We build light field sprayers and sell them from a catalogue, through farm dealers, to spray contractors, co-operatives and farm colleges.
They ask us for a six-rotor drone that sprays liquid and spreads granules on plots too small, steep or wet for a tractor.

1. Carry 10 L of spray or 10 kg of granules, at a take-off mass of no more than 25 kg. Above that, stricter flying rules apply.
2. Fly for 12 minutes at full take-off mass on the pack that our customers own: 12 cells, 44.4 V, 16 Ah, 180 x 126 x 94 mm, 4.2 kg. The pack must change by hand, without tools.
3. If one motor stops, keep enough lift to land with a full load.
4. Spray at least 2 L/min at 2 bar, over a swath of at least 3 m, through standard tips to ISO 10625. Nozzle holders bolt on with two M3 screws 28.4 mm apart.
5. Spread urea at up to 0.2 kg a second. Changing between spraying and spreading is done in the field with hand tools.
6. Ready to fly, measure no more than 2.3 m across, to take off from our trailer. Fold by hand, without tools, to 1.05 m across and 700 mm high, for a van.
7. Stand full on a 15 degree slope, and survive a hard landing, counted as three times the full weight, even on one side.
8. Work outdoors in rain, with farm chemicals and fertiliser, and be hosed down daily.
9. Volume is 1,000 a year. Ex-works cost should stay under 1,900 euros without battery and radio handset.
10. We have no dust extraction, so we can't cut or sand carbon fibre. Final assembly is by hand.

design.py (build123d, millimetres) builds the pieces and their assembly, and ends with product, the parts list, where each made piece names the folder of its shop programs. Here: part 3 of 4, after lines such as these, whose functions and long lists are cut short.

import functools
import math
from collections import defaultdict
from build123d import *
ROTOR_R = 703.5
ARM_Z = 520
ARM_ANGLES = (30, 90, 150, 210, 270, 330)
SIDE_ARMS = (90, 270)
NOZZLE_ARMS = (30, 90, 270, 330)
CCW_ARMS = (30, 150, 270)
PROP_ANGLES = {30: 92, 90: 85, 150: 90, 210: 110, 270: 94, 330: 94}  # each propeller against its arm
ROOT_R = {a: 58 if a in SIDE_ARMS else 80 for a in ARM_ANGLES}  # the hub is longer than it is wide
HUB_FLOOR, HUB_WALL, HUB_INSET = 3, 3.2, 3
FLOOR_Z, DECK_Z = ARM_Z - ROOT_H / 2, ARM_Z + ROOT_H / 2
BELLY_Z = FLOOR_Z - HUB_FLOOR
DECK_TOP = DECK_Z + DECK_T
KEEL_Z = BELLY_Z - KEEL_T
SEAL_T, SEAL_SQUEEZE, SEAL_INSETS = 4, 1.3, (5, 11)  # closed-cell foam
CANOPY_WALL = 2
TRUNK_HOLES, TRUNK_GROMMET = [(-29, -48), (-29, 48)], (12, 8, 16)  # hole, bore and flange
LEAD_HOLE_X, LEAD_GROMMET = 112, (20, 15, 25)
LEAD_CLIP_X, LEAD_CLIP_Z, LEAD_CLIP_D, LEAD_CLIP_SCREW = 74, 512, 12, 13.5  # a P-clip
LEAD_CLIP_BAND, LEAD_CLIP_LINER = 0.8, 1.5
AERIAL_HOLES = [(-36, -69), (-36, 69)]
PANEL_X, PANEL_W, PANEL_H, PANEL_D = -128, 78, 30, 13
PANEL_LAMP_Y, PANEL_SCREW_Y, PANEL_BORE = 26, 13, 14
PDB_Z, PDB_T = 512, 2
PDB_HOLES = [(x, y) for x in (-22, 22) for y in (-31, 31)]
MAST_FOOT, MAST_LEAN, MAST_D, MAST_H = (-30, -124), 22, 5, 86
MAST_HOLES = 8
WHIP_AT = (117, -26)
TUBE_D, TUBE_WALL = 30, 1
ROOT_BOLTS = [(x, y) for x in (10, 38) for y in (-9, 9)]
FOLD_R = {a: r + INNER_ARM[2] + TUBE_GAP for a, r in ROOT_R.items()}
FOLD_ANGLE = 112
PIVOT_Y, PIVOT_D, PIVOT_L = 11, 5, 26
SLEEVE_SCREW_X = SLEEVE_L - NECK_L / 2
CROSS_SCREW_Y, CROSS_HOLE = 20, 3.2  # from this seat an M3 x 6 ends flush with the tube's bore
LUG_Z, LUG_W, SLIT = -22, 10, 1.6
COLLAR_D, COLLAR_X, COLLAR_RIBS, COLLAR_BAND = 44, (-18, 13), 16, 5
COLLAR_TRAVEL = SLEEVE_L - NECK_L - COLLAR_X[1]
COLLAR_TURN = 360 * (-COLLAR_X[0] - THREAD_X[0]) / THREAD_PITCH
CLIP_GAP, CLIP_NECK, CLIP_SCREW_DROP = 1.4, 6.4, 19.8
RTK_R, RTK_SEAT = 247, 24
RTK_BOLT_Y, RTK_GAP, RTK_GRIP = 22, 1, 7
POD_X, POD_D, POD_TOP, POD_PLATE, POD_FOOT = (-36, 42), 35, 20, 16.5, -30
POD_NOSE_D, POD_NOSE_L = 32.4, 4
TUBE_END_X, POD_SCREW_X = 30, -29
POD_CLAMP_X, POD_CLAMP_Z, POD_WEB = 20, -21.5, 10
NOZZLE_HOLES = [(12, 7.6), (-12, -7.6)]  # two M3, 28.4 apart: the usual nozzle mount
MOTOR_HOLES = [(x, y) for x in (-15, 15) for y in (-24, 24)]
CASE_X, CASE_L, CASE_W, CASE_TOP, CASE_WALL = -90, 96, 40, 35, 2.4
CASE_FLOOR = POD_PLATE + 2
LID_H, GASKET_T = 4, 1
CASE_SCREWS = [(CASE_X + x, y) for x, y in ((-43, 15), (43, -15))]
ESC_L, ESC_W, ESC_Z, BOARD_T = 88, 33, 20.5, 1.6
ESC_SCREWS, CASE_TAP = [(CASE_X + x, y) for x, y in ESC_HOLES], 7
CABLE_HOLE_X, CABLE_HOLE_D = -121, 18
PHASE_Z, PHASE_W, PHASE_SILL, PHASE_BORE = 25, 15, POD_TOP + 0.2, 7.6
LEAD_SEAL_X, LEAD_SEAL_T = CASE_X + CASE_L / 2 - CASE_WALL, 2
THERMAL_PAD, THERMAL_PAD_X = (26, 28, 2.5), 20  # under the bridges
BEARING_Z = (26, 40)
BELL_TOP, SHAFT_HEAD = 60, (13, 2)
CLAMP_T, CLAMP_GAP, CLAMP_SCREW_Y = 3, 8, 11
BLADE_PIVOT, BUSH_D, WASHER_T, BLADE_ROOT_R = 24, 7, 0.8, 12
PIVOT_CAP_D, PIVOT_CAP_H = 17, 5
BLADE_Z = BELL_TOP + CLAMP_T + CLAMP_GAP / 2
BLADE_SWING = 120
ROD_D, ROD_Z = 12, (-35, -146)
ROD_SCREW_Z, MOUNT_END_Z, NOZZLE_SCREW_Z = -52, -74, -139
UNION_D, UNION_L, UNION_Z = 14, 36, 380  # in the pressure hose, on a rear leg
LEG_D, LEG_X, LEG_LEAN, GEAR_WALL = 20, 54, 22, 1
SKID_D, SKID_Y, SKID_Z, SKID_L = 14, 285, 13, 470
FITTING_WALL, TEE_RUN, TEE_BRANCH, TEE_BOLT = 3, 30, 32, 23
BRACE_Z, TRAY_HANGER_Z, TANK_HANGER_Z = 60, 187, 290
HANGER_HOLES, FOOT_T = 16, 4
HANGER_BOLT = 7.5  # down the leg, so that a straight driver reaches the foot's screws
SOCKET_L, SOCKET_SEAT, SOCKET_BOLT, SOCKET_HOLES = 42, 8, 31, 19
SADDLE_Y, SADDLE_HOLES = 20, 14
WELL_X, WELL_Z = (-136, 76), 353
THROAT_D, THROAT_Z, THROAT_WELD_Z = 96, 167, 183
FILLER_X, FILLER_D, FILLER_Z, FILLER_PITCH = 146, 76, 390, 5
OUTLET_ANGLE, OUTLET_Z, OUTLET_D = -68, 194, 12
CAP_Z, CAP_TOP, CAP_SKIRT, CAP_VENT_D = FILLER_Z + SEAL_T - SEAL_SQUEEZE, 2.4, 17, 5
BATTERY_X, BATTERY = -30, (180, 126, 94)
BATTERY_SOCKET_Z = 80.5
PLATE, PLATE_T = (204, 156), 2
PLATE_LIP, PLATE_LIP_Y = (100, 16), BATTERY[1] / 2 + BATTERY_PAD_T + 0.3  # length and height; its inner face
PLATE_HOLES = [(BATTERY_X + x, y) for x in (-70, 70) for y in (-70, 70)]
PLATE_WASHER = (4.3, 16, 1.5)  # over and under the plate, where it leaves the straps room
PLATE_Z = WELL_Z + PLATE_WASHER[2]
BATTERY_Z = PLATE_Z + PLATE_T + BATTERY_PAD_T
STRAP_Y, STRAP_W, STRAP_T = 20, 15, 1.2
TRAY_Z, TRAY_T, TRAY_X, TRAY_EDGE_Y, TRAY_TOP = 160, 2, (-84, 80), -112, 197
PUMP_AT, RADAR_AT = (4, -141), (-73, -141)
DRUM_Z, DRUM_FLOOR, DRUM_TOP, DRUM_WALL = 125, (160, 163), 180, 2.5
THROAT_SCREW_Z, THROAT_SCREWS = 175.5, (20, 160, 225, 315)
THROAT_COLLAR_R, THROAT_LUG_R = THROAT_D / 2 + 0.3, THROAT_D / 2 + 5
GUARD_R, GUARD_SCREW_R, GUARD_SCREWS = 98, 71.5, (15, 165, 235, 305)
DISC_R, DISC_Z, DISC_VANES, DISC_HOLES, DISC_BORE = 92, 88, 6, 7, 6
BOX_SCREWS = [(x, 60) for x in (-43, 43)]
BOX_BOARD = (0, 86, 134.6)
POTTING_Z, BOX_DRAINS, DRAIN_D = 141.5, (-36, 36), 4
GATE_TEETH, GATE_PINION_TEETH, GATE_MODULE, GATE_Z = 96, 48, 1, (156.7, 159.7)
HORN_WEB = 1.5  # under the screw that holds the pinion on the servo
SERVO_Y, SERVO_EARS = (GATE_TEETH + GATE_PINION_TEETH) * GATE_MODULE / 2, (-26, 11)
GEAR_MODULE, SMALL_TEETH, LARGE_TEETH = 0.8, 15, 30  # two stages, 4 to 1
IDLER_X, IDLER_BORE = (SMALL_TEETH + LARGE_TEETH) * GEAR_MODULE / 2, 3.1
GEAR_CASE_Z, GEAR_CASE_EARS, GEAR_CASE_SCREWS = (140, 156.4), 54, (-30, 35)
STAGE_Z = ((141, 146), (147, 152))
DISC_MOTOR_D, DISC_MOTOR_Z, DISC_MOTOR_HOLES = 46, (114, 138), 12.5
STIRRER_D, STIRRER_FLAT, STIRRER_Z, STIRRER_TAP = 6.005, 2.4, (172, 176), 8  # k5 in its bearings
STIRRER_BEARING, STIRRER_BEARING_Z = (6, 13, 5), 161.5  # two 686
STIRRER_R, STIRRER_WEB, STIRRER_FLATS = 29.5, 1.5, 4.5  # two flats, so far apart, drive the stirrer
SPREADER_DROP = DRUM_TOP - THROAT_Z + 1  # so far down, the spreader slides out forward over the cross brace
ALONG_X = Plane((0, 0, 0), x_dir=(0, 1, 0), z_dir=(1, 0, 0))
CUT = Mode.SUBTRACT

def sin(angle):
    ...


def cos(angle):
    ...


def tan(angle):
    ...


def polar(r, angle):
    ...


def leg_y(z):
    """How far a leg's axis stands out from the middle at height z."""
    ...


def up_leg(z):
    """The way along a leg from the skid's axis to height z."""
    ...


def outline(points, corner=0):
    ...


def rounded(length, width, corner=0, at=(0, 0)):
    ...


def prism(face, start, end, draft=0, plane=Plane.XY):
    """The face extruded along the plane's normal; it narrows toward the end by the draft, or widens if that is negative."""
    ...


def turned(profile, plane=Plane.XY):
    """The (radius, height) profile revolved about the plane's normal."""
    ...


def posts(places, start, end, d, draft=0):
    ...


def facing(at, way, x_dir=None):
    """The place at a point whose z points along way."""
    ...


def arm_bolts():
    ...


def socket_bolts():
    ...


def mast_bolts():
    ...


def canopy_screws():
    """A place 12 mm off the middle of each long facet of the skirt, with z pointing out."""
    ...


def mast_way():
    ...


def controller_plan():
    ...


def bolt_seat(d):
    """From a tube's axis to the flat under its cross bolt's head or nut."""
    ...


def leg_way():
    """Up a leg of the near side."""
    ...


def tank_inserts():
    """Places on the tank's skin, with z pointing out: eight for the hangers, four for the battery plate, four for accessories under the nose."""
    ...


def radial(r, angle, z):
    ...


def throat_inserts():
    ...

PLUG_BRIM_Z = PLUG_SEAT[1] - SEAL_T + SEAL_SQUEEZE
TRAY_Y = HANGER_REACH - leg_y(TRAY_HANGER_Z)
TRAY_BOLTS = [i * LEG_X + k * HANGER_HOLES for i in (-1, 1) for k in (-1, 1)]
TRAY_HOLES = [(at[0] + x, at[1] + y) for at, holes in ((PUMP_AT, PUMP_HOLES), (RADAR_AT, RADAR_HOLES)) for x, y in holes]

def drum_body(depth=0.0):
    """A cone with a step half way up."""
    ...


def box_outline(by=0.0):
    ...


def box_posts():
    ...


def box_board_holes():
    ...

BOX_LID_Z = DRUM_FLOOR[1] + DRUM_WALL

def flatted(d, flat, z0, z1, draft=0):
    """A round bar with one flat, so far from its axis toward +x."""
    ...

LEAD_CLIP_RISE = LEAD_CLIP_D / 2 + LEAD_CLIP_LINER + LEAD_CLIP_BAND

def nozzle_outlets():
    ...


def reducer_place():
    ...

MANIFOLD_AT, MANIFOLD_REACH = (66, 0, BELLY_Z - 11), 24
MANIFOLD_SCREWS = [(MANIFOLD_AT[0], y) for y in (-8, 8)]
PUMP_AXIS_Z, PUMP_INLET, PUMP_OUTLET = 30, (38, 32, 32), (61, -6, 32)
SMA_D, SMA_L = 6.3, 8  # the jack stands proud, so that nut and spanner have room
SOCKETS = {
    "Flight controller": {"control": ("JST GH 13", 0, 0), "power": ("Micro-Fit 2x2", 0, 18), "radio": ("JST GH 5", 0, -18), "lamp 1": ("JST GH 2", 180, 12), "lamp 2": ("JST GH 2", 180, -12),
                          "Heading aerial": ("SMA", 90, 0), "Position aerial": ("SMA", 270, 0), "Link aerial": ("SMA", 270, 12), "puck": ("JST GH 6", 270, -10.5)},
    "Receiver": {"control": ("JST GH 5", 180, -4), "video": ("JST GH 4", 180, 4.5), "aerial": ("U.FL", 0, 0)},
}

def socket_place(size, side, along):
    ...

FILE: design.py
def make_case_strap():
    """Round the tube and the inboard end of the controller's case."""
    r, w, top = TUBE_D / 2, CASE_W / 2, CASE_TOP + GASKET_T - 0.2 + LID_H
    side = [polar(r, -15), (w, POD_PLATE), (w - 0.1, top - 2.2), (w - 5, top)]
    with BuildPart() as strap:
        with BuildSketch(ALONG_X.offset(CABLE_HOLE_X - 2)):
            with BuildLine():
                Polyline(*side, *((-y, z) for y, z in reversed(side)))
                ThreePointArc(polar(r, 195), (0, -r), side[0])
            inside = make_face()
            offset(amount=STRAP_T)
            add(inside, mode=CUT)
        extrude(amount=4.5, both=True)
    return strap.part


def make_satellite_puck():
    with BuildPart() as puck:
        add(turned([(0, 0), (22, 0), (26, 4), (26, 7), (22, 10), (10, 11.5), (0, 11.5)]))
        add(posts([(-k * MAST_HOLES, 0) for k in (1, 2)], 0, 7, 3), mode=CUT)
    return puck.part


def make_positioning_antenna():
    with BuildPart() as antenna:
        add(turned([(0, -6), (3, -6), (3, 0), (13, 0), (13, 6), (11.5, 7), (11.5, 12), (12.5, 12), (12.5, 15), (9, 16), (9, 46), (8, 47), (0, 47)]))
    return antenna.part


def make_link_antenna():
    with BuildPart() as antenna:
        add(turned([(0, -6), (3, -6), (3, 0), (5, 0), (5, 12), (4, 13), (4, 52), (6, 55), (6, 123), (4, 127), (0, 127)]))
    return antenna.part


def make_receiver_antenna():
    with BuildPart() as antenna:
        add(turned([(0, -8), (3, -8), (3, 0), (4.5, 0), (4.5, 14), (3.6, 16), (3.4, 70), (2.4, 72), (0, 72)]))
    return antenna.part


def make_antenna_nut():
    with BuildPart() as nut:
        with BuildSketch():
            RegularPolygon(5, 6, major_radius=False)
            Circle(3, mode=CUT)
        extrude(amount=3.2)
    return nut.part


def make_nose_unit(dome):
    """The camera or a lamp: a barrel that is pushed into the panel from behind."""
    r, face = PANEL_BORE / 2, PANEL_D
    with BuildPart() as unit:
        add(turned([(0, 1), (r - 1, 1), (r - 1, face - 4), (r + 1, face - 4), (r + 1, face - 2), (r, face - 2), (r, face), (dome, face), (0.6 * dome, face + 1.4), (0, face + 2)]))
    return unit.part


def make_servo_case():
    """Upside down on the box's lid; its output's axis is z."""
    with BuildPart() as case:
        add([prism(rounded(29, 13, 1.5, (sum(SERVO_EARS) / 2, 0)), 0, 26), prism(rounded(44, 13, 2, (sum(SERVO_EARS) / 2, 0)), 6, 8)])
        add([*posts([(x, 0) for x in SERVO_EARS], 6, 8, 3.2), *posts([(0, 0)], 0, 6, 6)], mode=CUT)
    return case.part


def make_servo_output():
    with BuildPart() as output:
        add(posts([(0, 0)], GATE_Z[0] - BOX_LID_Z, 6, 5.9))
        add(posts([(0, 0)], GATE_Z[0] - BOX_LID_Z, GATE_Z[0] - BOX_LID_Z + 6, 3), mode=CUT)
    return output.part


def make_potting():
    """Buries the spreader's controller, so that dust and rinse water in the box reach nothing live"""
    with BuildPart() as potting:
        add(prism(box_outline(3), DRUM_Z + DRUM_WALL, POTTING_Z, -0.6))
        split(bisect_by=Plane.XZ.offset(-BOX_SCREWS[0][1]), keep=Keep.BOTTOM)
        add([drum_body(), *box_posts(), Pos(*BOX_BOARD) * prism(outline(controller_plan(), 1), 0, BOARD_T)], mode=CUT)
        add(posts(box_board_holes(), BOX_BOARD[2], BOX_BOARD[2] + BOARD_T + 2.4, 5.6), mode=CUT)
    return potting.part


def make_disc_motor_stator():
    low, top = DISC_MOTOR_Z
    with BuildPart() as stator:
        add(turned([(2.03, low + 6.1), (DISC_MOTOR_D / 2 - 2.5, low + 6.1), (DISC_MOTOR_D / 2 - 2.5, top - 6), (DISC_MOTOR_D / 2, top - 6), (DISC_MOTOR_D / 2, top), (2.03, top)]))
        add(posts([(0, -DISC_MOTOR_HOLES), (0, DISC_MOTOR_HOLES)], top, top - 7, 3), mode=CUT)
    return stator.part


def make_disc_motor_rotor():
    low, top = DISC_MOTOR_Z
    with BuildPart() as rotor:
        add(turned([(0, low), (DISC_MOTOR_D / 2 - 2, low), (DISC_MOTOR_D / 2, low + 2), (DISC_MOTOR_D / 2, top - 6.6), (DISC_MOTOR_D / 2 - 2.1, top - 6.6),
                    (DISC_MOTOR_D / 2 - 2.1, low + 6), (2, low + 6), (2, STAGE_Z[0][0]), (0, STAGE_Z[0][0])]))
        add(flatted(4, 1.5, *STAGE_Z[0]))
        add(posts([(-DISC_HOLES, 0), (DISC_HOLES, 0)], low, low + 6, 3), mode=CUT)
    return rotor.part


# ---- Where each copy goes, what holds it, and the order of assembly ----

PLACES, BODIES = defaultdict(list), defaultdict(list, frame=[])
JOINS, JOINTS, STOPS, DRIVES, COUPLES = [], [], [], [], []
ARMS = {a: {} for a in ARM_ANGLES}  # the copies of each arm that wires and hoses refer to
UP, DOWN, HERE = Vector(0, 0, 1), Vector(0, 0, -1), Location()


def xyz(vector):
    return [round(v, 4) for v in Vector(vector)]


def spot(place, x=0, y=0, z=0):
    return xyz((place * Pos(x, y, z)).position)


def aim(place, x=0, y=0, z=0):
    return xyz((place * Pos(x, y, z)).position - place.position)


def copy(piece, place=HERE, body="frame"):
    PLACES[piece].append(place)
    BODIES[body].append(f"{piece}-{len(PLACES[piece])}")
    return BODIES[body][-1]


def put(steps, piece, place=HERE, way=(0, 0, 1), travel=40, body="frame"):
    """Places a copy and adds its step; way is in the copy's own frame."""
    steps.append({"put": [copy(piece, place, body)], "from": aim(place, *way), "travel": travel})
    return steps[-1]["put"][0]


def put_unit(steps, parts, way, travel=40):
    """One step for the parts of a bought unit: (piece, place, body) each."""
    steps.append({"put": [copy(*part) for part in parts], "from": xyz(way), "travel": travel})
    return steps[-1]["put"]


def put_group(steps, name, inner, way, travel=100):
    steps += [{"group": name, "steps": inner}, {"put": ["@" + name], "from": xyz(way), "travel": travel}]


def bolt(steps, screw, place, grip, body="frame"):
    """A screw with its lock nut beyond the grip."""
    name = put(steps, screw, place, travel=60, body=body)
    put(steps, "Lock nut " + screw.split()[-1][:2], place * Pos(0, 0, -grip) * Rot(180, 0, 0), travel=max(5, math.ceil(int(screw.split("x")[-1]) - grip + 0.5)), body=body)
    return name


def flipped(x, y, z):
    return Pos(x, y, z) * Rot(180, 0, 0)


def arm_place(angle, r):
    return Rot(0, 0, angle) * Pos(r, 0, ARM_Z)


def clip_places(angle):
    """The inner clip is turned toward the fold's pivot, so that the hose clears the clamp's lug."""
    inner, outer = FOLD_R[angle] - (84 if angle in SIDE_ARMS else 60), FOLD_R[angle] + 180
    return arm_place(angle, inner) * ALONG_X.location * Rot(0, 0, 40), arm_place(angle, outer) * ALONG_X.location


def number(angle):
    return ARM_ANGLES.index(angle % 360) + 1


def build_motor(angle):
    n, pod, steps = number(angle), arm_place(angle, ROTOR_R), []
    arm, rotor, spun = f"arm {n}", f"rotor {n}", pod * Rot(0, 0, PROP_ANGLES[angle])
    base = put(steps, "Motor base", pod, body=arm)
    inner_rings = []
    for z in reversed(BEARING_Z):
        outer, inner = put_unit(steps, [("Motor bearing outer ring", pod * Pos(0, 0, z), arm), ("Motor bearing inner ring", pod * Pos(0, 0, z), rotor)], DOWN)
        JOINS.append([outer, base, "glue"])
        inner_rings.append(inner)
        if z == BEARING_Z[1]:
            put(steps, "Bearing spacer", pod, (0, 0, -1), body=arm)
            put(steps, "Shaft spacer", pod, (0, 0, -1), body=rotor)
    core, winding = put_unit(steps, [("Motor stator", pod, arm), ("Motor winding", pod, arm)], UP)
    bell = []
    cap = put(bell, "Bell cap", spun, body=rotor)
    shaft = put(bell, "Motor shaft", spun, body=rotor)
    magnets = put(bell, "Magnet ring", spun, (0, 0, -1), body=rotor)
    put_group(steps, f"bell {n}", bell, UP, 50)
    put(steps, "Shaft retainer", spun * flipped(0, 0, BEARING_Z[0]), body=rotor)
    put(steps, "Locked screw M4x8", spun * flipped(0, 0, BEARING_Z[0] - 1), body=rotor)
    JOINS.extend([[core, base, "glue"], [shaft, cap, "press"], [magnets, cap, "glue"], *([ring, shaft, "press"] for ring in inner_rings)])
    JOINTS.append({"name": rotor, "type": "hinge", "on": arm, "moves": rotor, "at": spot(pod, z=BEARING_Z[1]), "axis": [0, 0, 1 if angle in CCW_ARMS else -1]})
    # At 150 KV the winding gives 0.064 N m an ampere. With a full tank these blades hover at 3250 rpm and 1.4 N m, and give 118 N at 5250 rpm and 3.65 N m
    DRIVES.append({"joint": rotor, "by": [core, magnets], "rated": 1.6, "peak": 3.8, "speed": 5350 * 6, "brake": False})
    ARMS[angle]["winding"] = winding
    return steps


def fit_propeller(order, angle):
    n, steps = number(angle), []
    rotor, spun = f"rotor {n}", arm_place(angle, ROTOR_R) * Rot(0, 0, PROP_ANGLES[angle])
    low, top = BELL_TOP + CLAMP_T, BELL_TOP + 2 * CLAMP_T + CLAMP_GAP
    pivots = [spun * Rot(0, 0, turn) * Pos(BLADE_PIVOT, 0) for turn in (0, 180)]
    put(steps, "Blade clamp", spun * Pos(0, 0, BELL_TOP), body=rotor)
    for letter, pivot in zip("ab", pivots):
        name = f"blade {n}{letter}"
        put(steps, "Pivot bush", pivot * Pos(0, 0, low), body=rotor)
        washer = put(steps, "Blade washer", pivot * Pos(0, 0, low), body=rotor)
        leaf = put(steps, "Propeller blade CCW" if angle in CCW_ARMS else "Propeller blade CW", pivot * Pos(0, 0, BLADE_Z), body=name)
        put(steps, "Blade washer", pivot * Pos(0, 0, low + CLAMP_GAP - WASHER_T), body=rotor)
        JOINTS.append({"name": name, "type": "hinge", "on": rotor, "moves": name, "at": spot(pivot, z=BLADE_Z), "axis": [0, 0, 1], "range": [-BLADE_SWING, BLADE_SWING], "holds_by": [washer, leaf]})
    put(steps, "Blade clamp", spun * Pos(0, 0, top - CLAMP_T), body=rotor)
    for pivot in pivots:
        put(steps, "Pivot cap", pivot * Pos(0, 0, top), body=rotor)
        bolt(steps, "Screw M4x25", pivot * Pos(0, 0, top + PIVOT_CAP_H), top + PIVOT_CAP_H - BELL_TOP, rotor)
    put_group(order, f"propeller {n}", steps, UP, 40)
    for side in (-1, 1):
        put(order, "Clamp bush", spun * Pos(0, side * CLAMP_SCREW_Y, low), (0, side, 0), 20, rotor)
        put(order, "Locked screw M4x22", spun * Pos(0, side * CLAMP_SCREW_Y, top), body=rotor)


def build_arm(angle):
    n, names, steps, inner, outer = number(angle), ARMS[angle], [], [], []
    arm, root, fold, pod = f"arm {n}", arm_place(angle, ROOT_R[angle]), arm_place(angle, FOLD_R[angle]), arm_place(angle, ROTOR_R)
    out, back = (1, 0, 0), (-1, 0, 0)

    def cross_screws(steps, place, body):
        for side in (-1, 1):
            put(steps, "Locked screw M3x6", place * facing((0, side * CROSS_SCREW_Y, 0), (0, side, 0)), body=body)

    def fasten_sleeve(sleeve, clamp, tube, way, body):
        place = fold * Pos(way * SLEEVE_SCREW_X, 0)
        bolt(steps, "Screw M3x16", place * facing((0, -LUG_W / 2, LUG_Z), (0, -1, 0), (1, 0, 0)), LUG_W, body)
        cross_screws(steps, place, body)
        JOINS.extend([[clamp, sleeve, "clamp"], [sleeve, tube, "glue"]])

    def fit_clip(steps, place, tube, body):
        if angle in NOZZLE_ARMS:
            names.setdefault("clips", []).append(put(steps, "Hose clip", place, travel=260, body=body))
            bolt(steps, "Screw M3x12", place * facing((-CLIP_NECK / 2, -CLIP_SCREW_DROP, 0), (-1, 0, 0), (0, 0, 1)), CLIP_NECK, body)
            JOINS.append([names["clips"][-1], tube, "clamp"])

    fork = put(steps, "Inner hinge half", fold)
    tongue = put(steps, "Outer hinge half", fold, out, 20, arm)
    pin = put(steps, "Fold pivot", fold * Pos(0, PIVOT_Y, -PIVOT_L / 2))
    collar = put(steps, "Lock collar", fold * ALONG_X.location, travel=80, body=f"collar {n}")
    inner_clamp = put(steps, "Sleeve clamp", fold * Pos(-SLEEVE_SCREW_X, 0), back, 15)
    outer_clamp = put(steps, "Sleeve clamp", fold * Pos(SLEEVE_SCREW_X, 0), out, 15, arm)

    names["inner"] = put(inner, "Inner arm", root)
    for x, y in ROOT_BOLTS:
        JOINS.append([put(inner, "Root spacer", root * Pos(x, y, BELLY_Z - ARM_Z), travel=50), names["inner"], "glue"])
    fit_clip(inner, clip_places(angle)[0], names["inner"], "frame")
    if angle in SIDE_ARMS:
        seat = arm_place(angle, RTK_R)
        JOINS.extend([put(inner, "Antenna clamp", seat * Rot(turn, 0, 0)), names["inner"], "clamp"] for turn in (0, 180))
        for y in (-RTK_BOLT_Y, RTK_BOLT_Y):
            bolt(inner, "Screw M3x12", seat * Pos(0, y, RTK_GRIP / 2), RTK_GRIP)
    put_group(steps, f"inner arm {n}", inner, aim(fold, -1), 50)
    fasten_sleeve(fork, inner_clamp, names["inner"], -1, "frame")

    names["tube"] = tube = put(outer, "Side outer tube" if angle in SIDE_ARMS else "Outer tube", pod, body=arm)
    fit_clip(outer, clip_places(angle)[1], tube, arm)
    names["pod"] = put(outer, "Pod housing", pod, out, 200, arm)
    for x in (-POD_CLAMP_X, POD_CLAMP_X):
        put(outer, "Locked screw M3x10", pod * facing((x, -POD_WEB / 2, POD_CLAMP_Z), (0, -1, 0)), body=arm)
    cross_screws(outer, pod * Pos(POD_SCREW_X, 0), arm)
    JOINS.append([put(outer, "Thermal pad", pod * Pos(CASE_X + THERMAL_PAD_X, 0, CASE_FLOOR), body=arm), names["pod"], "glue"])
    JOINS.append([put(outer, "Cable bush", pod * Pos(CABLE_HOLE_X, 0), body=arm), names["pod"], "glue"])
    wired = []  # its leads are soldered on at the bench
    names["esc"] = put(wired, "Speed controller board", pod * Pos(CASE_X, 0, ESC_Z), body=arm)
    put_group(outer, f"speed controller {n}", wired, UP, 40)
    for x, y in ESC_SCREWS:
        put(outer, "Locked screw M3x5", pod * Pos(x, y, ESC_Z + BOARD_T), body=arm)
    put_group(outer, f"motor {n}", build_motor(angle), UP, 40)
    names["seal"] = put(outer, "Lead seal", pod * Pos(LEAD_SEAL_X, 0, PHASE_SILL) * ALONG_X.location, (0, 1, 0), body=arm)
    JOINS.append([names["seal"], names["pod"], "glue"])
    for x, y in MOTOR_HOLES:
        put(outer, "Locked screw M3x10", pod * flipped(x, y, POD_PLATE - 0.12), body=arm)
    put_group(steps, f"outer arm {n}", outer, aim(fold, 1), 50)
    fasten_sleeve(tongue, outer_clamp, tube, 1, arm)
    JOINS.extend([[pin, fork, "press"], [names["pod"], tube, "clamp"]])

    parked = {f"blade {number(a)}{letter}": side * 90 for a in (angle, angle + 60, angle + 120) for letter, side in zip("ab", (1, -1))}
    squared = {f"rotor {number(a)}": (90 - PROP_ANGLES[a % 360]) * (1 if a % 360 in CCW_ARMS else -1) for a in (angle, angle + 60, angle + 120)}
    loosened = {f"collar {number(a)}.slide": COLLAR_TRAVEL for a in (angle, angle + 60)}
    # The six arms fold in step into a ring, so each needs its neighbour most of the way in
    JOINTS.insert(0, {"name": f"fold {n}", "type": "hinge", "on": "frame", "moves": arm, "at": spot(fold, y=PIVOT_Y), "axis": [0, 0, 1], "range": [0, FOLD_ANGLE], "holds_by": [pin, tongue],
                      "after": {**parked, **squared, **loosened, f"fold {number(angle + 60)}": 80}})
    # The collar is captive on the outer sleeve: four turns free it from the inner half, and then it slides back to the clamp
    JOINTS.append({"name": f"collar {n}", "type": "turn-slide", "on": arm, "moves": f"collar {n}", "at": spot(fold, COLLAR_X[1] - 1), "axis": aim(fold, 1),
                   "range": {"slide": [0, COLLAR_TRAVEL], "turn": [0, COLLAR_TURN]}})
    STOPS.extend([*({"joint": f"fold {n}", "at": at, "between": [tongue, fork]} for at in (0, FOLD_ANGLE)), {"joint": f"collar {n}.slide", "at": 0, "between": [collar, tongue]},
                  {"joint": f"collar {n}.slide", "at": COLLAR_TRAVEL, "between": [collar, outer_clamp]}])
    return steps


def close_pod(order, angle):
    arm, pod, names = f"arm {number(angle)}", arm_place(angle, ROTOR_R), ARMS[angle]
    lid_z = CASE_TOP + GASKET_T - 0.2
    names["lamp"] = put(order, "Lamp board", pod * Pos(POD_X[1], 0) * ALONG_X.location, body=arm)
    lens = put(order, "Lamp lens", pod * Pos(POD_X[1] - POD_NOSE_L, 0) * ALONG_X.location, body=arm)
    JOINS.extend([[names["lamp"], names["pod"], "glue"], [lens, names["pod"], "glue"]])
    # The gasket, the lead seal and the cable bush shut the case. All boards are lacquered, which is not drawn
    put(order, "Case gasket", pod * Pos(0, 0, CASE_TOP), body=arm)
    put(order, "Case lid", pod * Pos(0, 0, lid_z), body=arm)
    for x, y in CASE_SCREWS:
        put(order, "Locked screw M3x8", pod * Pos(x, y, lid_z + 1.8), body=arm)
    strap = copy("Case strap", pod, arm)
    order.append({"put": [strap], "in_place": "tied"})
    JOINS.append([strap, names["tube"], "tie"])


def fit_nozzle(order, angle):
    arm, pod, steps = f"arm {number(angle)}", arm_place(angle, ROTOR_R), []
    put(steps, "Nozzle mount", pod, body=arm)
    tube = put(steps, "Nozzle rod", pod, (0, 0, -1), 60, arm)
    put(steps, "Tapping screw 2.9x6.5", pod * facing((0, -ROD_D / 2 - 2.9, ROD_SCREW_Z), (0, -1, 0)), body=arm)
    put_group(order, f"nozzle rod {number(angle)}", steps, DOWN, 20)
    for x, y in NOZZLE_HOLES:
        put(order, "Locked screw M3x8", pod * flipped(x, y, POD_FOOT - 3.5), body=arm)
    tips = [(piece, pod * place, arm) for place in nozzle_outlets() for piece in ("Nozzle cap", "Nozzle tip")]
    nozzle = put_unit(order, [("Nozzle body", pod, arm), *tips], DOWN, 30)[0]
    put(order, "Tapping screw 2.9x6.5", pod * facing((0, -ROD_D / 2 - 2, NOZZLE_SCREW_Z), (0, -1, 0)), body=arm)
    hose = put(order, "Nozzle hose", pod, travel=10, body=arm)
    ARMS[angle]["reducer"] = put(order, "Hose reducer", pod * reducer_place(), travel=10, body=arm)
    JOINS.extend([[nozzle, tube, "press"], [hose, nozzle, "press"], [hose, ARMS[angle]["reducer"], "press"]])  # push-in collets hold the hose


# length, width, height, and place on the deck
AVIONICS = {"Flight controller": ((38, 54, 13), (-76, 0)), "Power module": ((34, 26, 12), (78, 17)), "Receiver": ((34, 24, 11), (78, -17))}
PAD_T = 1
PANEL = facing((PANEL_X, 0, ARM_Z), (-1, 0, 0), (0, 1, 0))

def build_airframe():
    steps = []
    hub = put(steps, "Hub body")
    for place in canopy_screws():
        JOINS.append([put(steps, "Canopy insert", place * Pos(0, 0, -CANOPY_WALL - 0.1)), hub, "press"])  # melted in on its knurl
    JOINS.append([put(steps, "Keel plate", Pos(0, 0, KEEL_Z), (0, 0, -1)), hub, "glue"])  # bedded in sealant, which shuts the spacers' holes
    put(steps, "Hose manifold", Pos(*MANIFOLD_AT), (0, 0, -1))
    for x, y in MANIFOLD_SCREWS:
        put(steps, "Locked screw M3x8", Pos(x, y, FLOOR_Z))
    put(steps, "Receiver antenna", flipped(*WHIP_AT, BELLY_Z))
    put(steps, "Antenna nut", Pos(*WHIP_AT, FLOOR_Z))
    for piece, at in (("Lead grommet", (LEAD_HOLE_X, 0)), *(("Trunk grommet", at) for at in TRUNK_HOLES)):
        JOINS.append([put(steps, piece, Pos(*at, BELLY_Z), (0, 0, -1), 10), hub, "snap"])
    clip = Pos(LEAD_CLIP_X, 0, LEAD_CLIP_Z) * Rot(0, 0, 90)
    JOINS.append([put(steps, "Lead clip insert", clip * Pos(LEAD_CLIP_SCREW, 0)), hub, "press"])
    put_unit(steps, [("Lead clip band", clip, "frame"), ("Lead clip liner", clip, "frame")], UP)
    put(steps, "Distribution board", Pos(0, 0, PDB_Z))
    put(steps, "Locked screw M5x8", clip * Pos(LEAD_CLIP_SCREW, 0, 2 * LEAD_CLIP_BAND + 0.2))
    for x, y in PDB_HOLES:
        put(steps, "Tapping screw 2.9x9.5", Pos(x, y, PDB_Z + PDB_T))
    nose = []
    panel = put(nose, "Camera panel", PANEL)
    for piece, x in (("Headlamp", -PANEL_LAMP_Y), ("Camera", 0), ("Headlamp", PANEL_LAMP_Y)):
        JOINS.append([put(nose, piece, PANEL * Pos(x, 0), (0, 0, -1)), panel, "glue"])
    put_group(steps, "nose", nose, (-1, 0, 0), 30)
    for x in (-PANEL_SCREW_Y, PANEL_SCREW_Y):
        bolt(steps, "Screw M3x25", PANEL * Pos(x, 0, PANEL_D), PANEL_D + HUB_WALL - 0.18)
    return steps


def build_side_gear(turn):
    side, steps = Rot(0, 0, turn), []
    slope = side * Pos(0, -SKID_Y, SKID_Z) * Rot(-LEG_LEAN, 0, 0)  # z runs up the legs
    brace = slope * Pos(0, 0, up_leg(BRACE_Z))
    lying = Rot(0, 90, 0)

    def cross_bolt(place, d):
        bolt(steps, "Screw M3x30" if d == LEG_D else "Screw M3x25", place * facing((0, -bolt_seat(d), 0), (0, -1, 0)), 2 * bolt_seat(d))

    put(steps, "Side brace", brace * lying)
    cross = side * Pos(0, -leg_y(BRACE_Z), BRACE_Z) * Rot(-90, 0, 0)
    put(steps, "Cross tee", cross * Rot(0, -90, 0), travel=70)
    cross_bolt(cross, SKID_D)
    for way in (-1, 1):
        leg = slope * Pos(way * LEG_X, 0)
        put(steps, "Brace tee", brace * Pos(way * LEG_X, 0) * Rot(0, 0, 90 + 90 * way), (-1, 0, 0))
        cross_bolt(brace * Pos(way * (LEG_X - TEE_BOLT), 0), SKID_D)
        put(steps, "Leg", leg, travel=80)
        cross_bolt(leg * Pos(0, 0, up_leg(BRACE_Z)), LEG_D)
        put(steps, "Skid tee", leg * Rot(0, -90, 0), (-1, 0, 0))
        cross_bolt(leg * Pos(0, 0, TEE_BOLT), LEG_D)
        for piece, z, drop in (("Leg hanger", TRAY_HANGER_Z, HANGER_BOLT), ("Leg hanger", TANK_HANGER_Z, HANGER_BOLT), ("Leg socket", BELLY_Z, SOCKET_BOLT))[bool(turn):]:
            place = side * Pos(way * LEG_X, -leg_y(z), z)
            put(steps, piece, place, tuple(leg_way()), 380)
            bolt(steps, "Screw M3x30", place * facing(leg_way() * -drop + Vector(way * bolt_seat(LEG_D), 0, 0), (way, 0, 0)), 2 * bolt_seat(LEG_D))
    skid = put(steps, "Skid", slope * lying, travel=340)
    for way in (-1, 1):
        cross_bolt(slope * Pos(way * LEG_X, 0), SKID_D)
        JOINS.append([put(steps, "Skid sleeve", slope * facing((way * (SKID_L / 2 + 5), 0, 0), (-way, 0, 0)), (0, 0, -1), 170), skid, "press"])
    return steps


def build_tank():
    steps, throat, stopper, lined = [], [], [], []
    tank = put(steps, "Tank")
    for place in tank_inserts():
        JOINS.append([put(steps, "Tank insert", place), tank, "press"])  # melted in on its knurl
    JOINS.append([put(steps, "Tank outlet", radial(THROAT_D / 2, OUTLET_ANGLE, OUTLET_Z)), tank, "weld"])  # spin-welded
    neck = put(throat, "Throat ring")
    JOINS.extend([[neck, tank, "weld"], *([put(throat, "Throat insert", place), neck, "press"] for place in throat_inserts())])
    put_group(steps, "throat", throat, DOWN, 20)
    plug = put(stopper, "Throat plug")  # rigged for spraying; it is unscrewed for spreading
    JOINS.append([put(stopper, "Throat gasket", Pos(0, 0, PLUG_BRIM_Z)), plug, "press"])
    put_group(steps, "plug", stopper, DOWN, 30)
    for x, y in PLATE_HOLES:
        put(steps, "Plate washer", Pos(x, y, WELL_Z))
    plate = put(steps, "Battery plate", Pos(0, 0, PLATE_Z))
    JOINS.append([put(steps, "Battery pad", Pos(BATTERY_X, 0, PLATE_Z + PLATE_T)), plate, "glue"])
    for side in (-1, 1):
        lip = facing((BATTERY_X, side * PLATE_LIP_Y, PLATE_Z + PLATE_T + PLATE_LIP[1] / 2), (0, -side, 0), (1, 0, 0))
        JOINS.append([put(steps, "Lip pad", lip), plate, "glue"])
    for x, y in PLATE_HOLES:
        put(steps, "Plate washer", Pos(x, y, PLATE_Z + PLATE_T))
        put(steps, "Locked screw M4x10", Pos(x, y, PLATE_Z + PLATE_T + PLATE_WASHER[2]))
    seat = Pos(FILLER_X, 0, CAP_Z)
    cap = put(lined, "Tank cap", seat, body="cap")
    JOINS.extend([[put(lined, "Cap gasket", seat * Pos(0, 0, -SEAL_T), (0, 0, -1), body="cap"), cap, "press"], [put(lined, "Vent valve", seat, body="cap"), cap, "press"]])
    put_group(steps, "cap", lined, UP, 25)
    steps[-1] |= {"lead": FILLER_PITCH, "at": [FILLER_X, 0, FILLER_Z]}
    JOINTS.append({"name": "cap", "type": "screw", "on": "frame", "moves": "cap", "at": [FILLER_X, 0, FILLER_Z], "axis": [0, 0, 1], "pitch": FILLER_PITCH, "range": [0, 720], "comes_out": True})
    return steps


def build_spreader():
    steps, cluster, drive, lid = [], [], [], []
    floor, low, half_tooth, half_turn = DRUM_FLOOR[1], GEAR_CASE_Z[0], Rot(0, 0, 180 / LARGE_TEETH), Rot(0, 0, 180)
    drum = put(steps, "Spreader drum")
    rings = [put_unit(steps, [("Stirrer bearing outer ring", Pos(0, 0, z), "frame"), ("Stirrer bearing inner ring", Pos(0, 0, z), "stirrer")], UP) for z in (STIRRER_BEARING_Z, STIRRER_BEARING_Z + STIRRER_BEARING[2])]
    shaft = put(steps, "Stirrer shaft", half_tooth, body="stirrer")
    JOINS.extend([*([outer, drum, "press"] for outer, _ in rings), *([inner, shaft, "press"] for _, inner in rings)])
    put(steps, "Stirrer", half_tooth, body="stirrer")
    put(steps, "Locked screw M3x8", Pos(0, 0, STIRRER_Z[1] + STIRRER_WEB), body="stirrer")
    gate = put(steps, "Spreader gate", way=(0, 0, -1), travel=60, body="gate")
    case = put(steps, "Gear case", way=(0, 0, -1), travel=60)
    for x in (-GEAR_CASE_EARS, GEAR_CASE_EARS):
        put(steps, "Tapping screw 2.9x9.5", flipped(x, 0, GEAR_CASE_Z[1] - 6))
    wheel = put(steps, "Gear wheel", half_tooth * Pos(0, 0, STAGE_Z[1][1]), (0, 0, -1), body="stirrer")
    JOINS.extend([[wheel, shaft, "glue"], [put(steps, "Idler pin", Pos(IDLER_X, 0, low - 1), (0, 0, -1)), case, "press"]])  # the motor's plate steadies the pin's foot, and the motor traps it
    idler = put(cluster, "Idler pinion", Pos(IDLER_X, 0) * half_turn, body="idler")
    idler_wheel = put(cluster, "Gear wheel", Pos(IDLER_X, 0, STAGE_Z[0][1]) * half_turn, (0, 0, -1), body="idler")
    JOINS.append([idler_wheel, idler, "glue"])
    put_group(steps, "idler", cluster, DOWN, 30)
    stator, rotor = put_unit(drive, [("Disc motor stator", HERE, "frame"), ("Disc motor rotor", half_turn, "disc")], UP)
    put(drive, "Motor plate", Pos(0, 0, DISC_MOTOR_Z[1]))
    for y in (-DISC_MOTOR_HOLES, DISC_MOTOR_HOLES):
        put(drive, "Locked screw M3x8", Pos(0, y, low))
    pinion = put(drive, "Motor pinion", half_turn, body="disc")
    put_group(steps, "disc drive", drive, DOWN, 50)
    for x in GEAR_CASE_SCREWS:
        put(steps, "Tapping screw 2.9x9.5", flipped(x, 0, DISC_MOTOR_Z[1]))
    put(steps, "Spreader guard", way=(0, 0, -1))
    for a in GUARD_SCREWS:
        put(steps, "Tapping screw 2.9x9.5", Pos(*polar(GUARD_SCREW_R, a), DRUM_Z + DRUM_WALL))
    put(steps, "Spreader disc", way=(0, 0, -1), body="disc")
    for x in (-DISC_HOLES, DISC_HOLES):
        put(steps, "Locked screw M3x8", flipped(x, 0, DISC_MOTOR_Z[0] - 2.5), body="disc")
    put(steps, "Speed controller board", Pos(*BOX_BOARD), travel=50)
    for x, y in box_board_holes():
        put(steps, "Tapping screw 2.9x9.5", Pos(x, y, BOX_BOARD[2] + BOARD_T))
    steps.append({"put": [copy("Potting")], "in_place": "poured"})
    JOINS.append(["Potting-1", drum, "glue"])
    put(lid, "Spreader lid")
    servo, output = put_unit(lid, [("Gate servo case", Pos(0, SERVO_Y, BOX_LID_Z), "frame"), ("Gate servo output", Pos(0, SERVO_Y, BOX_LID_Z), "gate pinion")], UP)
    for x in SERVO_EARS:
        put(lid, "Tapping screw 2.9x9.5", Pos(x, SERVO_Y, BOX_LID_Z + 8))
    gate_pinion = put(lid, "Gate pinion", Pos(0, SERVO_Y), (0, 0, -1), body="gate pinion")
    put(lid, "Locked screw M3x6", flipped(0, SERVO_Y, GATE_Z[0] - HORN_WEB), body="gate pinion")
    steps += [{"group": "servo lid", "steps": lid}, {"put": ["@servo lid"], "path": [[0, 6.2, 0], [0, 0, 50]]}]
    for x, y in BOX_SCREWS:
        put(steps, "Tapping screw 2.9x9.5", Pos(x, y, BOX_LID_Z))
    JOINS.extend([[pinion, rotor, "glue"], [gate_pinion, output, "press"]])  # a flat and a spline carry the torques
    for name, at in (("disc", (0, 0, low)), ("idler", (IDLER_X, 0, low + 6)), ("stirrer", (0, 0, floor)), ("gate pinion", (0, SERVO_Y, BOX_LID_Z))):
        JOINTS.append({"name": name, "type": "hinge", "on": "frame", "moves": name, "at": list(at), "axis": [0, 0, 1]})
    JOINTS.append({"name": "gate", "type": "hinge", "on": "frame", "moves": "gate", "at": [0, 0, GATE_Z[0]], "axis": [0, 0, 1], "range": [0, 90]})
    COUPLES.extend([{"follows": "idler", "drive": "disc", "ratio": -SMALL_TEETH / LARGE_TEETH, "between": [idler_wheel, pinion]},
                    {"follows": "stirrer", "drive": "idler", "ratio": -SMALL_TEETH / LARGE_TEETH, "between": [wheel, idler]},
                    {"follows": "gate pinion", "drive": "gate", "ratio": -GATE_TEETH / GATE_PINION_TEETH, "between": [gate_pinion, gate]}])
    DRIVES.extend([{"joint": "disc", "by": [stator, rotor], "rated": 0.4, "peak": 0.9, "speed": 1250 * 6, "brake": False},
                   {"joint": "gate", "by": [servo, output], "rated": 0.3, "peak": 0.9, "speed": 200, "brake": False}])
    return steps


PUMP = Pos(*PUMP_AT, TRAY_Z + TRAY_T)
OBSTACLE_RADAR, TERRAIN_RADAR = (16, 52, 58), (52, 66, 24)
TERRAIN_RADAR_Z = BRACE_Z - SKID_D / 2 - TERRAIN_RADAR[2]
SADDLE_SCREWS = [(x, y) for y in (-SADDLE_Y, SADDLE_Y) for x in (-SADDLE_HOLES, SADDLE_HOLES)]


def build_cross_brace():
    steps = []
    brace = put(steps, "Cross brace", Pos(0, 0, BRACE_Z) * Rot(90, 0, 0))
    put(steps, "Terrain radar", Pos(0, 0, TERRAIN_RADAR_Z), (0, 0, -1))
    for y in (-SADDLE_Y, SADDLE_Y):
        JOINS.append([put(steps, "Radar saddle", Pos(0, y, BRACE_Z)), brace, "clamp"])
    for x, y in SADDLE_SCREWS:
        put(steps, "Locked screw M3x8", Pos(x, y, BRACE_Z - SKID_D / 2 + 3.3))
    return steps


def build_pump_tray():
    steps = []
    tray = put(steps, "Pump tray")
    for x in TRAY_BOLTS:
        JOINS.append([put(steps, "Clinch nut", facing((x, TRAY_Y + TRAY_T, TRAY_HANGER_Z), (0, 1, 0))), tray, "press"])
    body, rotor = put_unit(steps, [("Pump body", PUMP, "frame"), ("Pump rotor", PUMP, "pump")], UP)
    put(steps, "Obstacle radar", Pos(*RADAR_AT, TRAY_Z + TRAY_T))
    for x, y in TRAY_HOLES:
        put(steps, "Locked screw M3x8", flipped(x, y, TRAY_Z))
    JOINS.append([put(steps, "Flow sensor", PUMP * Pos(*PUMP_OUTLET), (1, 0, 0)), body, "press"])  # its stem locks in the pump's push-in collet
    JOINTS.append({"name": "pump", "type": "hinge", "on": "frame", "moves": "pump", "at": spot(PUMP, -30, 0, PUMP_AXIS_Z), "axis": [1, 0, 0]})
    DRIVES.append({"joint": "pump", "by": [body, rotor], "rated": 0.16, "peak": 0.3, "speed": 3000 * 6, "brake": False})
    return steps


UNION = Pos(LEG_X + (LEG_D + UNION_D) / 2, -leg_y(UNION_Z), UNION_Z) * Rot(-LEG_LEAN, 0, 0)
MAST = Pos(*MAST_FOOT, FLOOR_Z)
PUCK = MAST * Pos(0, -MAST_H * tan(MAST_LEAN), MAST_H)


def build_drone():
    order = []
    put_group(order, "tank", build_tank(), UP)
    spreader = build_spreader()
    for turn, side in ((180, 1), (0, -1)):
        put_group(order, f"landing gear {1 + (side < 0)}", build_side_gear(turn), (0, side, 0), 60)
        for place in tank_inserts()[2 + 2 * side:6 + 2 * side]:
            put(order, "Locked screw M4x10", place * Pos(0, 0, FOOT_T), travel=14)
        if side > 0:
            put_group(order, "cross brace", build_cross_brace(), (0, -1, 0), 40)
        bolt(order, "Screw M3x25", Pos(0, side * (leg_y(BRACE_Z) - TEE_BOLT), BRACE_Z + bolt_seat(SKID_D)), 2 * bolt_seat(SKID_D))
    put_group(order, "pump tray", build_pump_tray(), (1, 0, 0), 220)
    for x in TRAY_BOLTS:
        put(order, "Locked screw M4x10", facing((x, TRAY_Y - FOOT_T, TRAY_HANGER_Z), (0, -1, 0)), travel=14)
    union, strap = put(order, "Hose union", UNION, (1, 0, 0), 20), copy("Union strap", UNION)
    order.append({"put": [strap], "in_place": "tied"})
    JOINS.extend([[strap, union, "tie"], [strap, "Leg-4", "tie"]])
    put_group(order, "hub", build_airframe(), UP, 120)
    for x, y in socket_bolts():
        bolt(order, "Screw M4x14", Pos(x, y, FLOOR_Z), HUB_FLOOR + FOOT_T)
    for angle in sorted(ARM_ANGLES, key=lambda a: a in SIDE_ARMS):
        put_group(order, f"arm {number(angle)}", build_arm(angle), UP, 60)
    deck = []
    plate = put(deck, "Deck plate", Pos(0, 0, DECK_Z))
    for x, y in arm_bolts():
        JOINS.append([put(deck, "Clinch nut", Pos(x, y, DECK_TOP)), plate, "press"])
    put_group(order, "deck", deck, UP, 40)
    for x, y in arm_bolts():
        put(order, "Locked cap screw M4x50", flipped(x, y, KEEL_Z), travel=60)
    for piece, (_, at) in AVIONICS.items():
        pad = put(order, "Foam pad", Pos(*at, DECK_TOP))
        JOINS.extend([[pad, "Deck plate-1", "glue"], [put(order, piece, Pos(*at, DECK_TOP + PAD_T)), pad, "glue"]])
    foot = put(order, "Mast socket", MAST)
    for x, y in mast_bolts():
        bolt(order, "Screw M3x12", Pos(x, y, FLOOR_Z + 3), HUB_FLOOR + 3)
    mast = put(order, "Mast", MAST * facing(mast_way() * 3, mast_way()))
    JOINS.extend([[mast, foot, "glue"], [mast, put(order, "Mast socket", PUCK * Rot(180, 0, 0), tuple(-mast_way())), "glue"]])
    put(order, "Satellite puck", PUCK)
    for k in (1, 2):
        put(order, "Locked screw M3x8", PUCK * flipped(-k * MAST_HOLES, 0, -3), travel=12)
    for angle in SIDE_ARMS:
        ARMS[angle]["antenna"] = put(order, "Positioning antenna", arm_place(angle, RTK_R) * Pos(0, 0, RTK_SEAT))
    put(order, "Link antenna", arm_place(270, RTK_R) * flipped(0, 0, -RTK_SEAT))
    for angle in ARM_ANGLES:
        close_pod(order, angle)
    for angle in NOZZLE_ARMS:
        fit_nozzle(order, angle)
    JOINS.append([put(order, "Canopy seal", Pos(0, 0, DECK_TOP)), "Deck plate-1", "glue"])
    put(order, "Canopy", travel=90)
    for place in canopy_screws():
        put(order, "Locked screw M3x6", place)
    for angle in ARM_ANGLES:
        fit_propeller(order, angle)
    order += [{"group": "spreader", "steps": spreader}, {"put": ["@spreader"], "path": [[0, 0, -SPREADER_DROP], [-260, 0, 0]]}]
    for a in THROAT_SCREWS:
        put(order, "Locked screw M4x10", radial(THROAT_LUG_R, a, THROAT_SCREW_Z), travel=14)
    order.append({"put": [copy("Battery", Pos(BATTERY_X, 0, BATTERY_Z))], "path": [[0, 0, 17.5], [-320, 0, 0]]})
    for y in (-STRAP_Y, STRAP_Y):
        strap = copy("Battery strap", Pos(BATTERY_X, y, BATTERY_Z))
        order.append({"put": [strap], "in_place": "threaded"})
        JOINS.append([strap, "Battery-1", "tie"])
    return order


ORDER = build_drone()


# ---- Wiring and hoses ----
#
# Rails
#   VBAT   44.4 V from the battery through its anti-spark plug, which is the only hard isolation; 75 A in loaded hover, 270 A for seconds
#   VPOWER, VPUMP, VSPREAD   44.4 V from the distribution board, each behind a 3 A fuse
#   +12V   3 A from the power module, under the canopy only: flight controller, receiver, camera, headlamps
#   +5V    2 A from the flight controller: satellite puck
#   +12V on the legs, 1 A from the distribution board's own fused converter: both radars; +5V from that: flow sensor
#   +12V in each pod and in the spreader, 1 A from its speed controller: gate drivers, and the arm's lamp or the gate servo
# Drives and sensors
#   six rotors: a speed controller in each pod, fed and throttled by "Arm n"; phases by "Motor n"; sensorless, no brake
#   pump with its own controller, flow sensor, obstacle radar: "Pump tray"
#   disc motor: the speed controller in the spreader's box, by "Spreader" and "Disc motor"; gate servo: "Spreader"; terrain radar: "Spreader feed"
#   stop: by radio, through the receiver and the flight controller, which takes away all throttle pulses

CONTROL_NETS = ["M1", "M2", "M3", "M4", "M5", "M6", "PUMP", "FLOW", "DISC", "GATE", "CANH", "CANL", "GND"]
RADAR_NETS = ["+12V", "CANH", "CANL", "GND"]
TRAY_NETS = ["PUMP", "FLOW", "+5V", "GND", *RADAR_NETS]
SPREADER_NETS = ["DISC_OUT", "GATE_OUT", *RADAR_NETS]
VOLTS, HOVER_AMPS, PHASE_AMPS = 44.4, 12.2, 22
OUTLET_AMPS = {"VPOWER": 0.5, "VPUMP": 1.3, "VSPREAD": 1.8}
POWER, PHASE, SMALL_POWER, SIGNAL, FINE = "AWG12 silicone", "AWG14 silicone", "AWG22 silicone", "AWG26 silicone", "AWG28"
HARNESSES = []


def harness(name, after, ends, runs, wires=(), cables=(), **holds):
    HARNESSES.append({"name": name, "after": after, "ends": ends, "holds": holds, "runs": runs, "wires": list(wires), "cables": list(cables)})


def wire(net, start, end, size=FINE, amps=0.02):
    colour = "black" if net.startswith(("GND", "PHASE")) else "red" if net.startswith(("+", "VBAT", "VP", "VSP")) else {"CANH": "yellow", "CANL": "green"}.get(net, "white")
    return [net, start, end, f"{size} {colour}", amps]


def straight(nets, start, end, size=FINE, amps=0.3):
    """Pin to like pin; only the supplies and phases carry the current."""
    return [wire(net, f"{start}.{k}", f"{end}.{k}", size, amps if net.startswith(("+", "GND", "VBAT", "VP", "PHASE")) else 0.02) for k, net in enumerate(nets, 1)]


def on_board(board, ref, out=None, **more):
    return {"board": board, "ref": ref, **({"out": xyz(Vector(*out).normalized())} if out else {}), **more}


def on_unit(unit, by, at, out, row=None, **more):
    return {"on": unit, "by": by, "at": xyz(at), "out": xyz(out), **({"row": xyz(row)} if row else {}), **more}


def plugged(unit, socket, **more):
    size, at = AVIONICS[unit]
    plug, *where = SOCKETS[unit][socket]
    place = Pos(*at, DECK_TOP + PAD_T) * socket_place(size, *where)
    return on_unit(unit + "-1", plug, spot(place, z=SMA_L * (plug == "SMA")), aim(place, z=1), aim(place, 1), **more)


def covered(cover, *via):
    return {"via": list(via), "cover": cover}


def leg_tie(leg, x, side, z):
    return {"tie": leg, "at": [x, side * leg_y(z), z], "along": [0, side * sin(LEG_LEAN), -cos(LEG_LEAN)]}


def wire_arm(angle):
    n, names, pod, root = number(angle), ARMS[angle], arm_place(angle, ROTOR_R), arm_place(angle, ROOT_R[angle])
    esc, outward, down, side = names["esc"], aim(pod, 1), (0, 0, -1), angle in SIDE_ARMS
    ends = {"power": on_board("Distribution board-1", f"J{n + 1}", keyed="each faces its own arm", after="@hub"), "signal": on_board("Distribution board-1", f"J{n + 7}", keyed="numbered sleeve"),
            "supply": on_board(esc, "J1", down, after=esc), "throttle": on_board(esc, "J2", down, after=esc)}
    runs = [["power", 57 if side else 62, "root"], ["signal", 105 if side else 110, spot(root, -22, 0, 12), spot(root, 10, 0, 9), "root"], covered("braid", "root", 457 if side else 435, "pod"),
            ["pod", 66, spot(pod, CABLE_HOLE_X - 6, 0, 3), "supply"], ["pod", 60, spot(pod, CABLE_HOLE_X - 12, 0, 8), "throttle"]]
    wires = [wire("VBAT", "power.2", "supply.1", POWER, HOVER_AMPS), wire("GND", "power.1", "supply.2", POWER, HOVER_AMPS),
             wire(f"M{n}>PWM", "signal.1", "throttle.1", SIGNAL), wire("GND", "signal.2", "throttle.2", SIGNAL)]
    potted = {"by": "glue", "on": names["tube"], "at": spot(pod, CABLE_HOLE_X - 45, 0, -8.8), "along": outward}  # keeps the fold's pull off the solder joints
    harness(f"Arm {n}", f"@arm {n}", ends, runs, wires, root={"at": spot(root, 55), "along": outward}, pod=potted)
    ends = {"bridge": on_board(esc, "J4", aim(pod, 1, 0, 0.35)), "stator": on_unit(names["winding"], "lead", spot(pod, -26, 0, PHASE_Z), aim(pod, -1), aim(pod, 0, -1), pitch=4)}
    leads = (1, 2, 3) if angle in CCW_ARMS else (2, 1, 3)  # all controllers and stators are alike: two crossed leads make a rotor turn clockwise
    phases = [wire(f"PHASE_{phase}", f"bridge.{k}", f"stator.{lead}", PHASE, PHASE_AMPS) for k, (phase, lead) in enumerate(zip("WVU", leads), 1)]
    harness(f"Motor {n}", f"@motor {n}", ends, [["bridge", 27.5, spot(pod, -44, 0, PHASE_Z), "stator"]], phases)
    ends = {"supply": on_board(esc, "J3", down, after=esc), "lamp": on_board(names["lamp"], "J1", aim(pod, -1))}
    harness(f"Lamp {n}", f"@arm {n}", ends, [covered("twisted", "supply", 200, spot(pod, CABLE_HOLE_X + 20), "lamp")], straight(["+12V", "GND"], "supply", "lamp", SIGNAL, 0.07))


def wire_hub():
    board, fc, last = "Distribution board-1", "Flight controller", "Receiver-1"
    plug = on_unit("Battery-1", "AS150U", (BATTERY_X + BATTERY[0] / 2, 0, BATTERY_Z + BATTERY_SOCKET_Z), (1, 0, 0), (0, -1, 0), after="Battery strap-2", fitted_in_place=True)
    harness("Battery", board, {"pads": on_board(board, "J1", (1, 0, 0.5)), "plug": plug}, [["pads", 28, "clip"], covered("braid", "clip", 125, [LEAD_HOLE_X, 0, BELLY_Z], "plug")],
            straight(["VBAT", "GND"], "pads", "plug", "AWG6 silicone", 6 * HOVER_AMPS + 2), clip={"by": "Lead clip liner-1", "at": [LEAD_CLIP_X, 0, LEAD_CLIP_Z + LEAD_CLIP_RISE], "along": [1, 0, 0]})
    module = lambda y: on_unit("Power module-1", "lead", (AVIONICS["Power module"][1][0] - AVIONICS["Power module"][0][0] / 2, y, DECK_TOP + 7), (-1, 0, 0), (0, 1, 0))
    harness("Power module", last, {"board": on_board(board, "J15"), "module": module(12)}, [["board", 50, "module"]], straight(["GND", "VPOWER"], "board", "module", SMALL_POWER, OUTLET_AMPS["VPOWER"]))
    harness("Avionics supply", last, {"module": module(23), "fc": plugged(fc, "power")}, [covered("twisted", "module", 115, "fc")], straight(["+12V", "SENSE", "GND"], "module", "fc", SMALL_POWER, 1.1))
    harness("Control", last, {"board": on_board(board, "J14"), "fc": plugged(fc, "control")}, [["board", 50, "fc"]], straight(CONTROL_NETS, "board", "fc"))
    harness("Radio", last, {"receiver": plugged("Receiver", "control"), "fc": plugged(fc, "radio")}, [covered("twisted", "receiver", 115, "fc")], straight(["+12V", "SBUS", "TX", "RX", "GND"], "receiver", "fc"))
    nose = lambda unit, y: on_unit(unit, "lead", (PANEL_X - 1, y, ARM_Z), (1, 0, 0), (0, 1, 0))
    harness("Camera", last, {"camera": nose("Camera-1", 0), "receiver": plugged("Receiver", "video")},
            [covered("twisted", "camera", 38, "floor", 185, [-70, -10, 526], [-25, -24, 538], "receiver")], straight(["+12V", "VIDEO+", "VIDEO-", "GND"], "camera", "receiver", amps=0.1),
            floor={"by": "tape", "on": "Hub body-1", "at": [-102, 0, FLOOR_Z + 1.2], "along": [1, 0, 0], "after": "@nose"})
    for k, side in enumerate((-1, 1), 1):
        ends = {"lamp": nose(f"Headlamp-{k}", side * PANEL_LAMP_Y), "fc": plugged(fc, f"lamp {k}", keyed="both outputs are alike")}
        harness(f"Headlamp {k}", last, ends, [["lamp", 50, [-111, side * 14, DECK_Z], "fc"]], straight(["+12V", "GND"], "lamp", "fc", amps=0.1))


def wire_aerials():
    fc, last = "Flight controller", "Link antenna-1"
    coax = lambda d: [{"kind": "coax", "d": d, "from": "aerial", "to": "radio"}]

    def through_belly(side, dx, dy):
        x, y = AERIAL_HOLES[1][0] + dx, AERIAL_HOLES[1][1] + dy
        return [[x + 13, side * 118, BELLY_Z - 7 - dy], [x + 12, side * (y + 14), BELLY_Z - 13 - dy]], {"by": "glue", "on": "Hub body-1", "at": [x, side * y, FLOOR_Z - 1], "along": [0, 0, 1]}

    ends = {"aerial": on_unit("Receiver antenna-1", "lead", (*WHIP_AT, BELLY_Z + 8), (0, 0, 1)), "radio": plugged("Receiver", "aerial", exit=[0, 0, -1])}
    harness("Receiver aerial", last, ends, [["aerial", 55, "radio"]], cables=coax(1.13))
    for name, unit, angle, r, z, shift, lengths in (("Heading aerial", ARMS[90]["antenna"], 90, 13, RTK_SEAT + 3, (2.5, 2), (75, 135, 90)),
                                                    ("Position aerial", ARMS[270]["antenna"], 270, 13, RTK_SEAT + 3, (2.5, 2), (75, 135, 90)),
                                                    ("Link aerial", last, 270, 5, -RTK_SEAT - 12, (2.5, -2), (100, 125, 85))):
        side = round(sin(angle))
        way, belly = through_belly(side, *shift)
        out = Vector(-0.5, -side, 0).normalized()
        ends = {"aerial": on_unit(unit, "lead", Vector(0, side * RTK_R, ARM_Z + z) + out * r, out), "radio": plugged(fc, name, keyed="coloured sleeve")}
        tie = {"tie": ARMS[angle]["inner"], "at": [-18, side * 170, ARM_Z + math.copysign(3, z)], "along": [0, -side, 0]}
        if z < 0:
            tie["at"][:2] = -18.3, side * 160
        harness(name, last, ends, [["aerial", lengths[0], "arm", lengths[1], *way, "belly"], covered("braid", "belly", lengths[2], "radio")], cables=coax(1.8), arm=tie, belly=belly)
    way, belly = through_belly(-1, -3, 0)
    ends = {"puck": on_unit("Satellite puck-1", "lead", spot(PUCK, -4, -13), (0, 0, -1), (1, 0, 0), pitch=0.9), "fc": plugged(fc, "puck")}
    cable = {"kind": "6x0.08 screened cable", "d": 3, "from": "puck", "to": "fc", "cores": [[net, str(k), str(k), colour, 0.1] for k, (net, colour) in enumerate(
        (("+5V", "red"), ("TX", "white"), ("RX", "yellow"), ("SCL", "green"), ("SDA", "blue"), ("GND", "black")), 1)]}
    harness("Satellite puck", last, ends, [["puck", 57, "mast", 145, [MAST_FOOT[0], MAST_FOOT[1] - 13, FLOOR_Z], *way, "belly", 75, [-56, -78, DECK_Z], "deck", 44, "fc"]], cables=[cable], belly=belly,
            deck={"by": "tape", "on": "Deck plate-1", "at": [-78, -70, DECK_TOP + 1.7], "along": [-0.8, 0.6, 0]},
            mast={"tie": "Mast-1", "at": xyz(MAST.position + mast_way() * 45 - Vector(0, cos(MAST_LEAN), sin(MAST_LEAN)) * 4.1), "along": xyz(-mast_way())})


def down_front_leg(leg, side, power, signal):
    """The ends on the distribution board, and the trunk from them through its grommet down to the tank's shoulder."""
    ends = {name: on_board("Distribution board-1", ref, keyed="each lies on its own side", fitted_in_place=True) for name, ref in (("power", power), ("signal", signal))}
    x, y = TRUNK_HOLES[side > 0]
    holds = {"belly": {"by": "glue", "on": f"Trunk grommet-{1 + (side > 0)}", "at": [x, y, FLOOR_Z], "along": [0, 0, -1]},  # sealant fills the grommet round the wires
             "high": leg_tie(leg, 13.2 - LEG_X, side, 430), "low": leg_tie(leg, 13.2 - LEG_X, side, 350)}
    return ends, holds, [["power", 80, [x + 10, y / 1.6, DECK_Z], "belly"], ["signal", 60, [x + 4, y / 1.3, DECK_Z - 12], "belly"], covered("braid", "belly", 108, "high", 87, "low")]


def radar_wires(nets):
    return [wire(net, f"signal.{len(nets) - len(RADAR_NETS) + k}", f"radar.{k}", SIGNAL, 0.17) for k, net in enumerate(RADAR_NETS, 1)]


def wire_pump_tray():
    ends, holds, runs = down_front_leg("Leg-3", -1, "J16", "J18")
    ends |= {"pump": on_unit("Pump body-1", "lead", spot(PUMP, 20, -6, 76), (0, 0, 1), (0, 1, 0)), "flow": on_unit("Flow sensor-1", "lead", spot(PUMP * Pos(*PUMP_OUTLET), 4, -4, 18), (0, 0, 1), (0, 1, 0)),
             "radar": on_unit("Obstacle radar-1", "lead", (*RADAR_AT, TRAY_Z + TRAY_T + OBSTACLE_RADAR[2]), (0, 0, 1), (0, 1, 0))}
    runs += [covered("sleeve", "low", 150, [-48, -149, 316], [-70, -149, 296], "radar"), covered("sleeve", "low", 140, [-8, -156, 298], "pump"), covered("sleeve", "low", 200, [0, -166, 292], [60, -158, 256], "flow")]
    wires = [wire("VPUMP", "power.2", "pump.1", SMALL_POWER, OUTLET_AMPS["VPUMP"]), wire("GND", "power.1", "pump.2", SMALL_POWER, OUTLET_AMPS["VPUMP"]), wire("PUMP", "signal.1", "pump.3", SIGNAL),
             *(wire(net, f"signal.{k + 1}", f"flow.{k}", SIGNAL) for k, net in enumerate(TRAY_NETS[1:4], 1)), *radar_wires(TRAY_NETS)]
    harness("Pump tray", "@hub", ends, runs, wires, **holds)
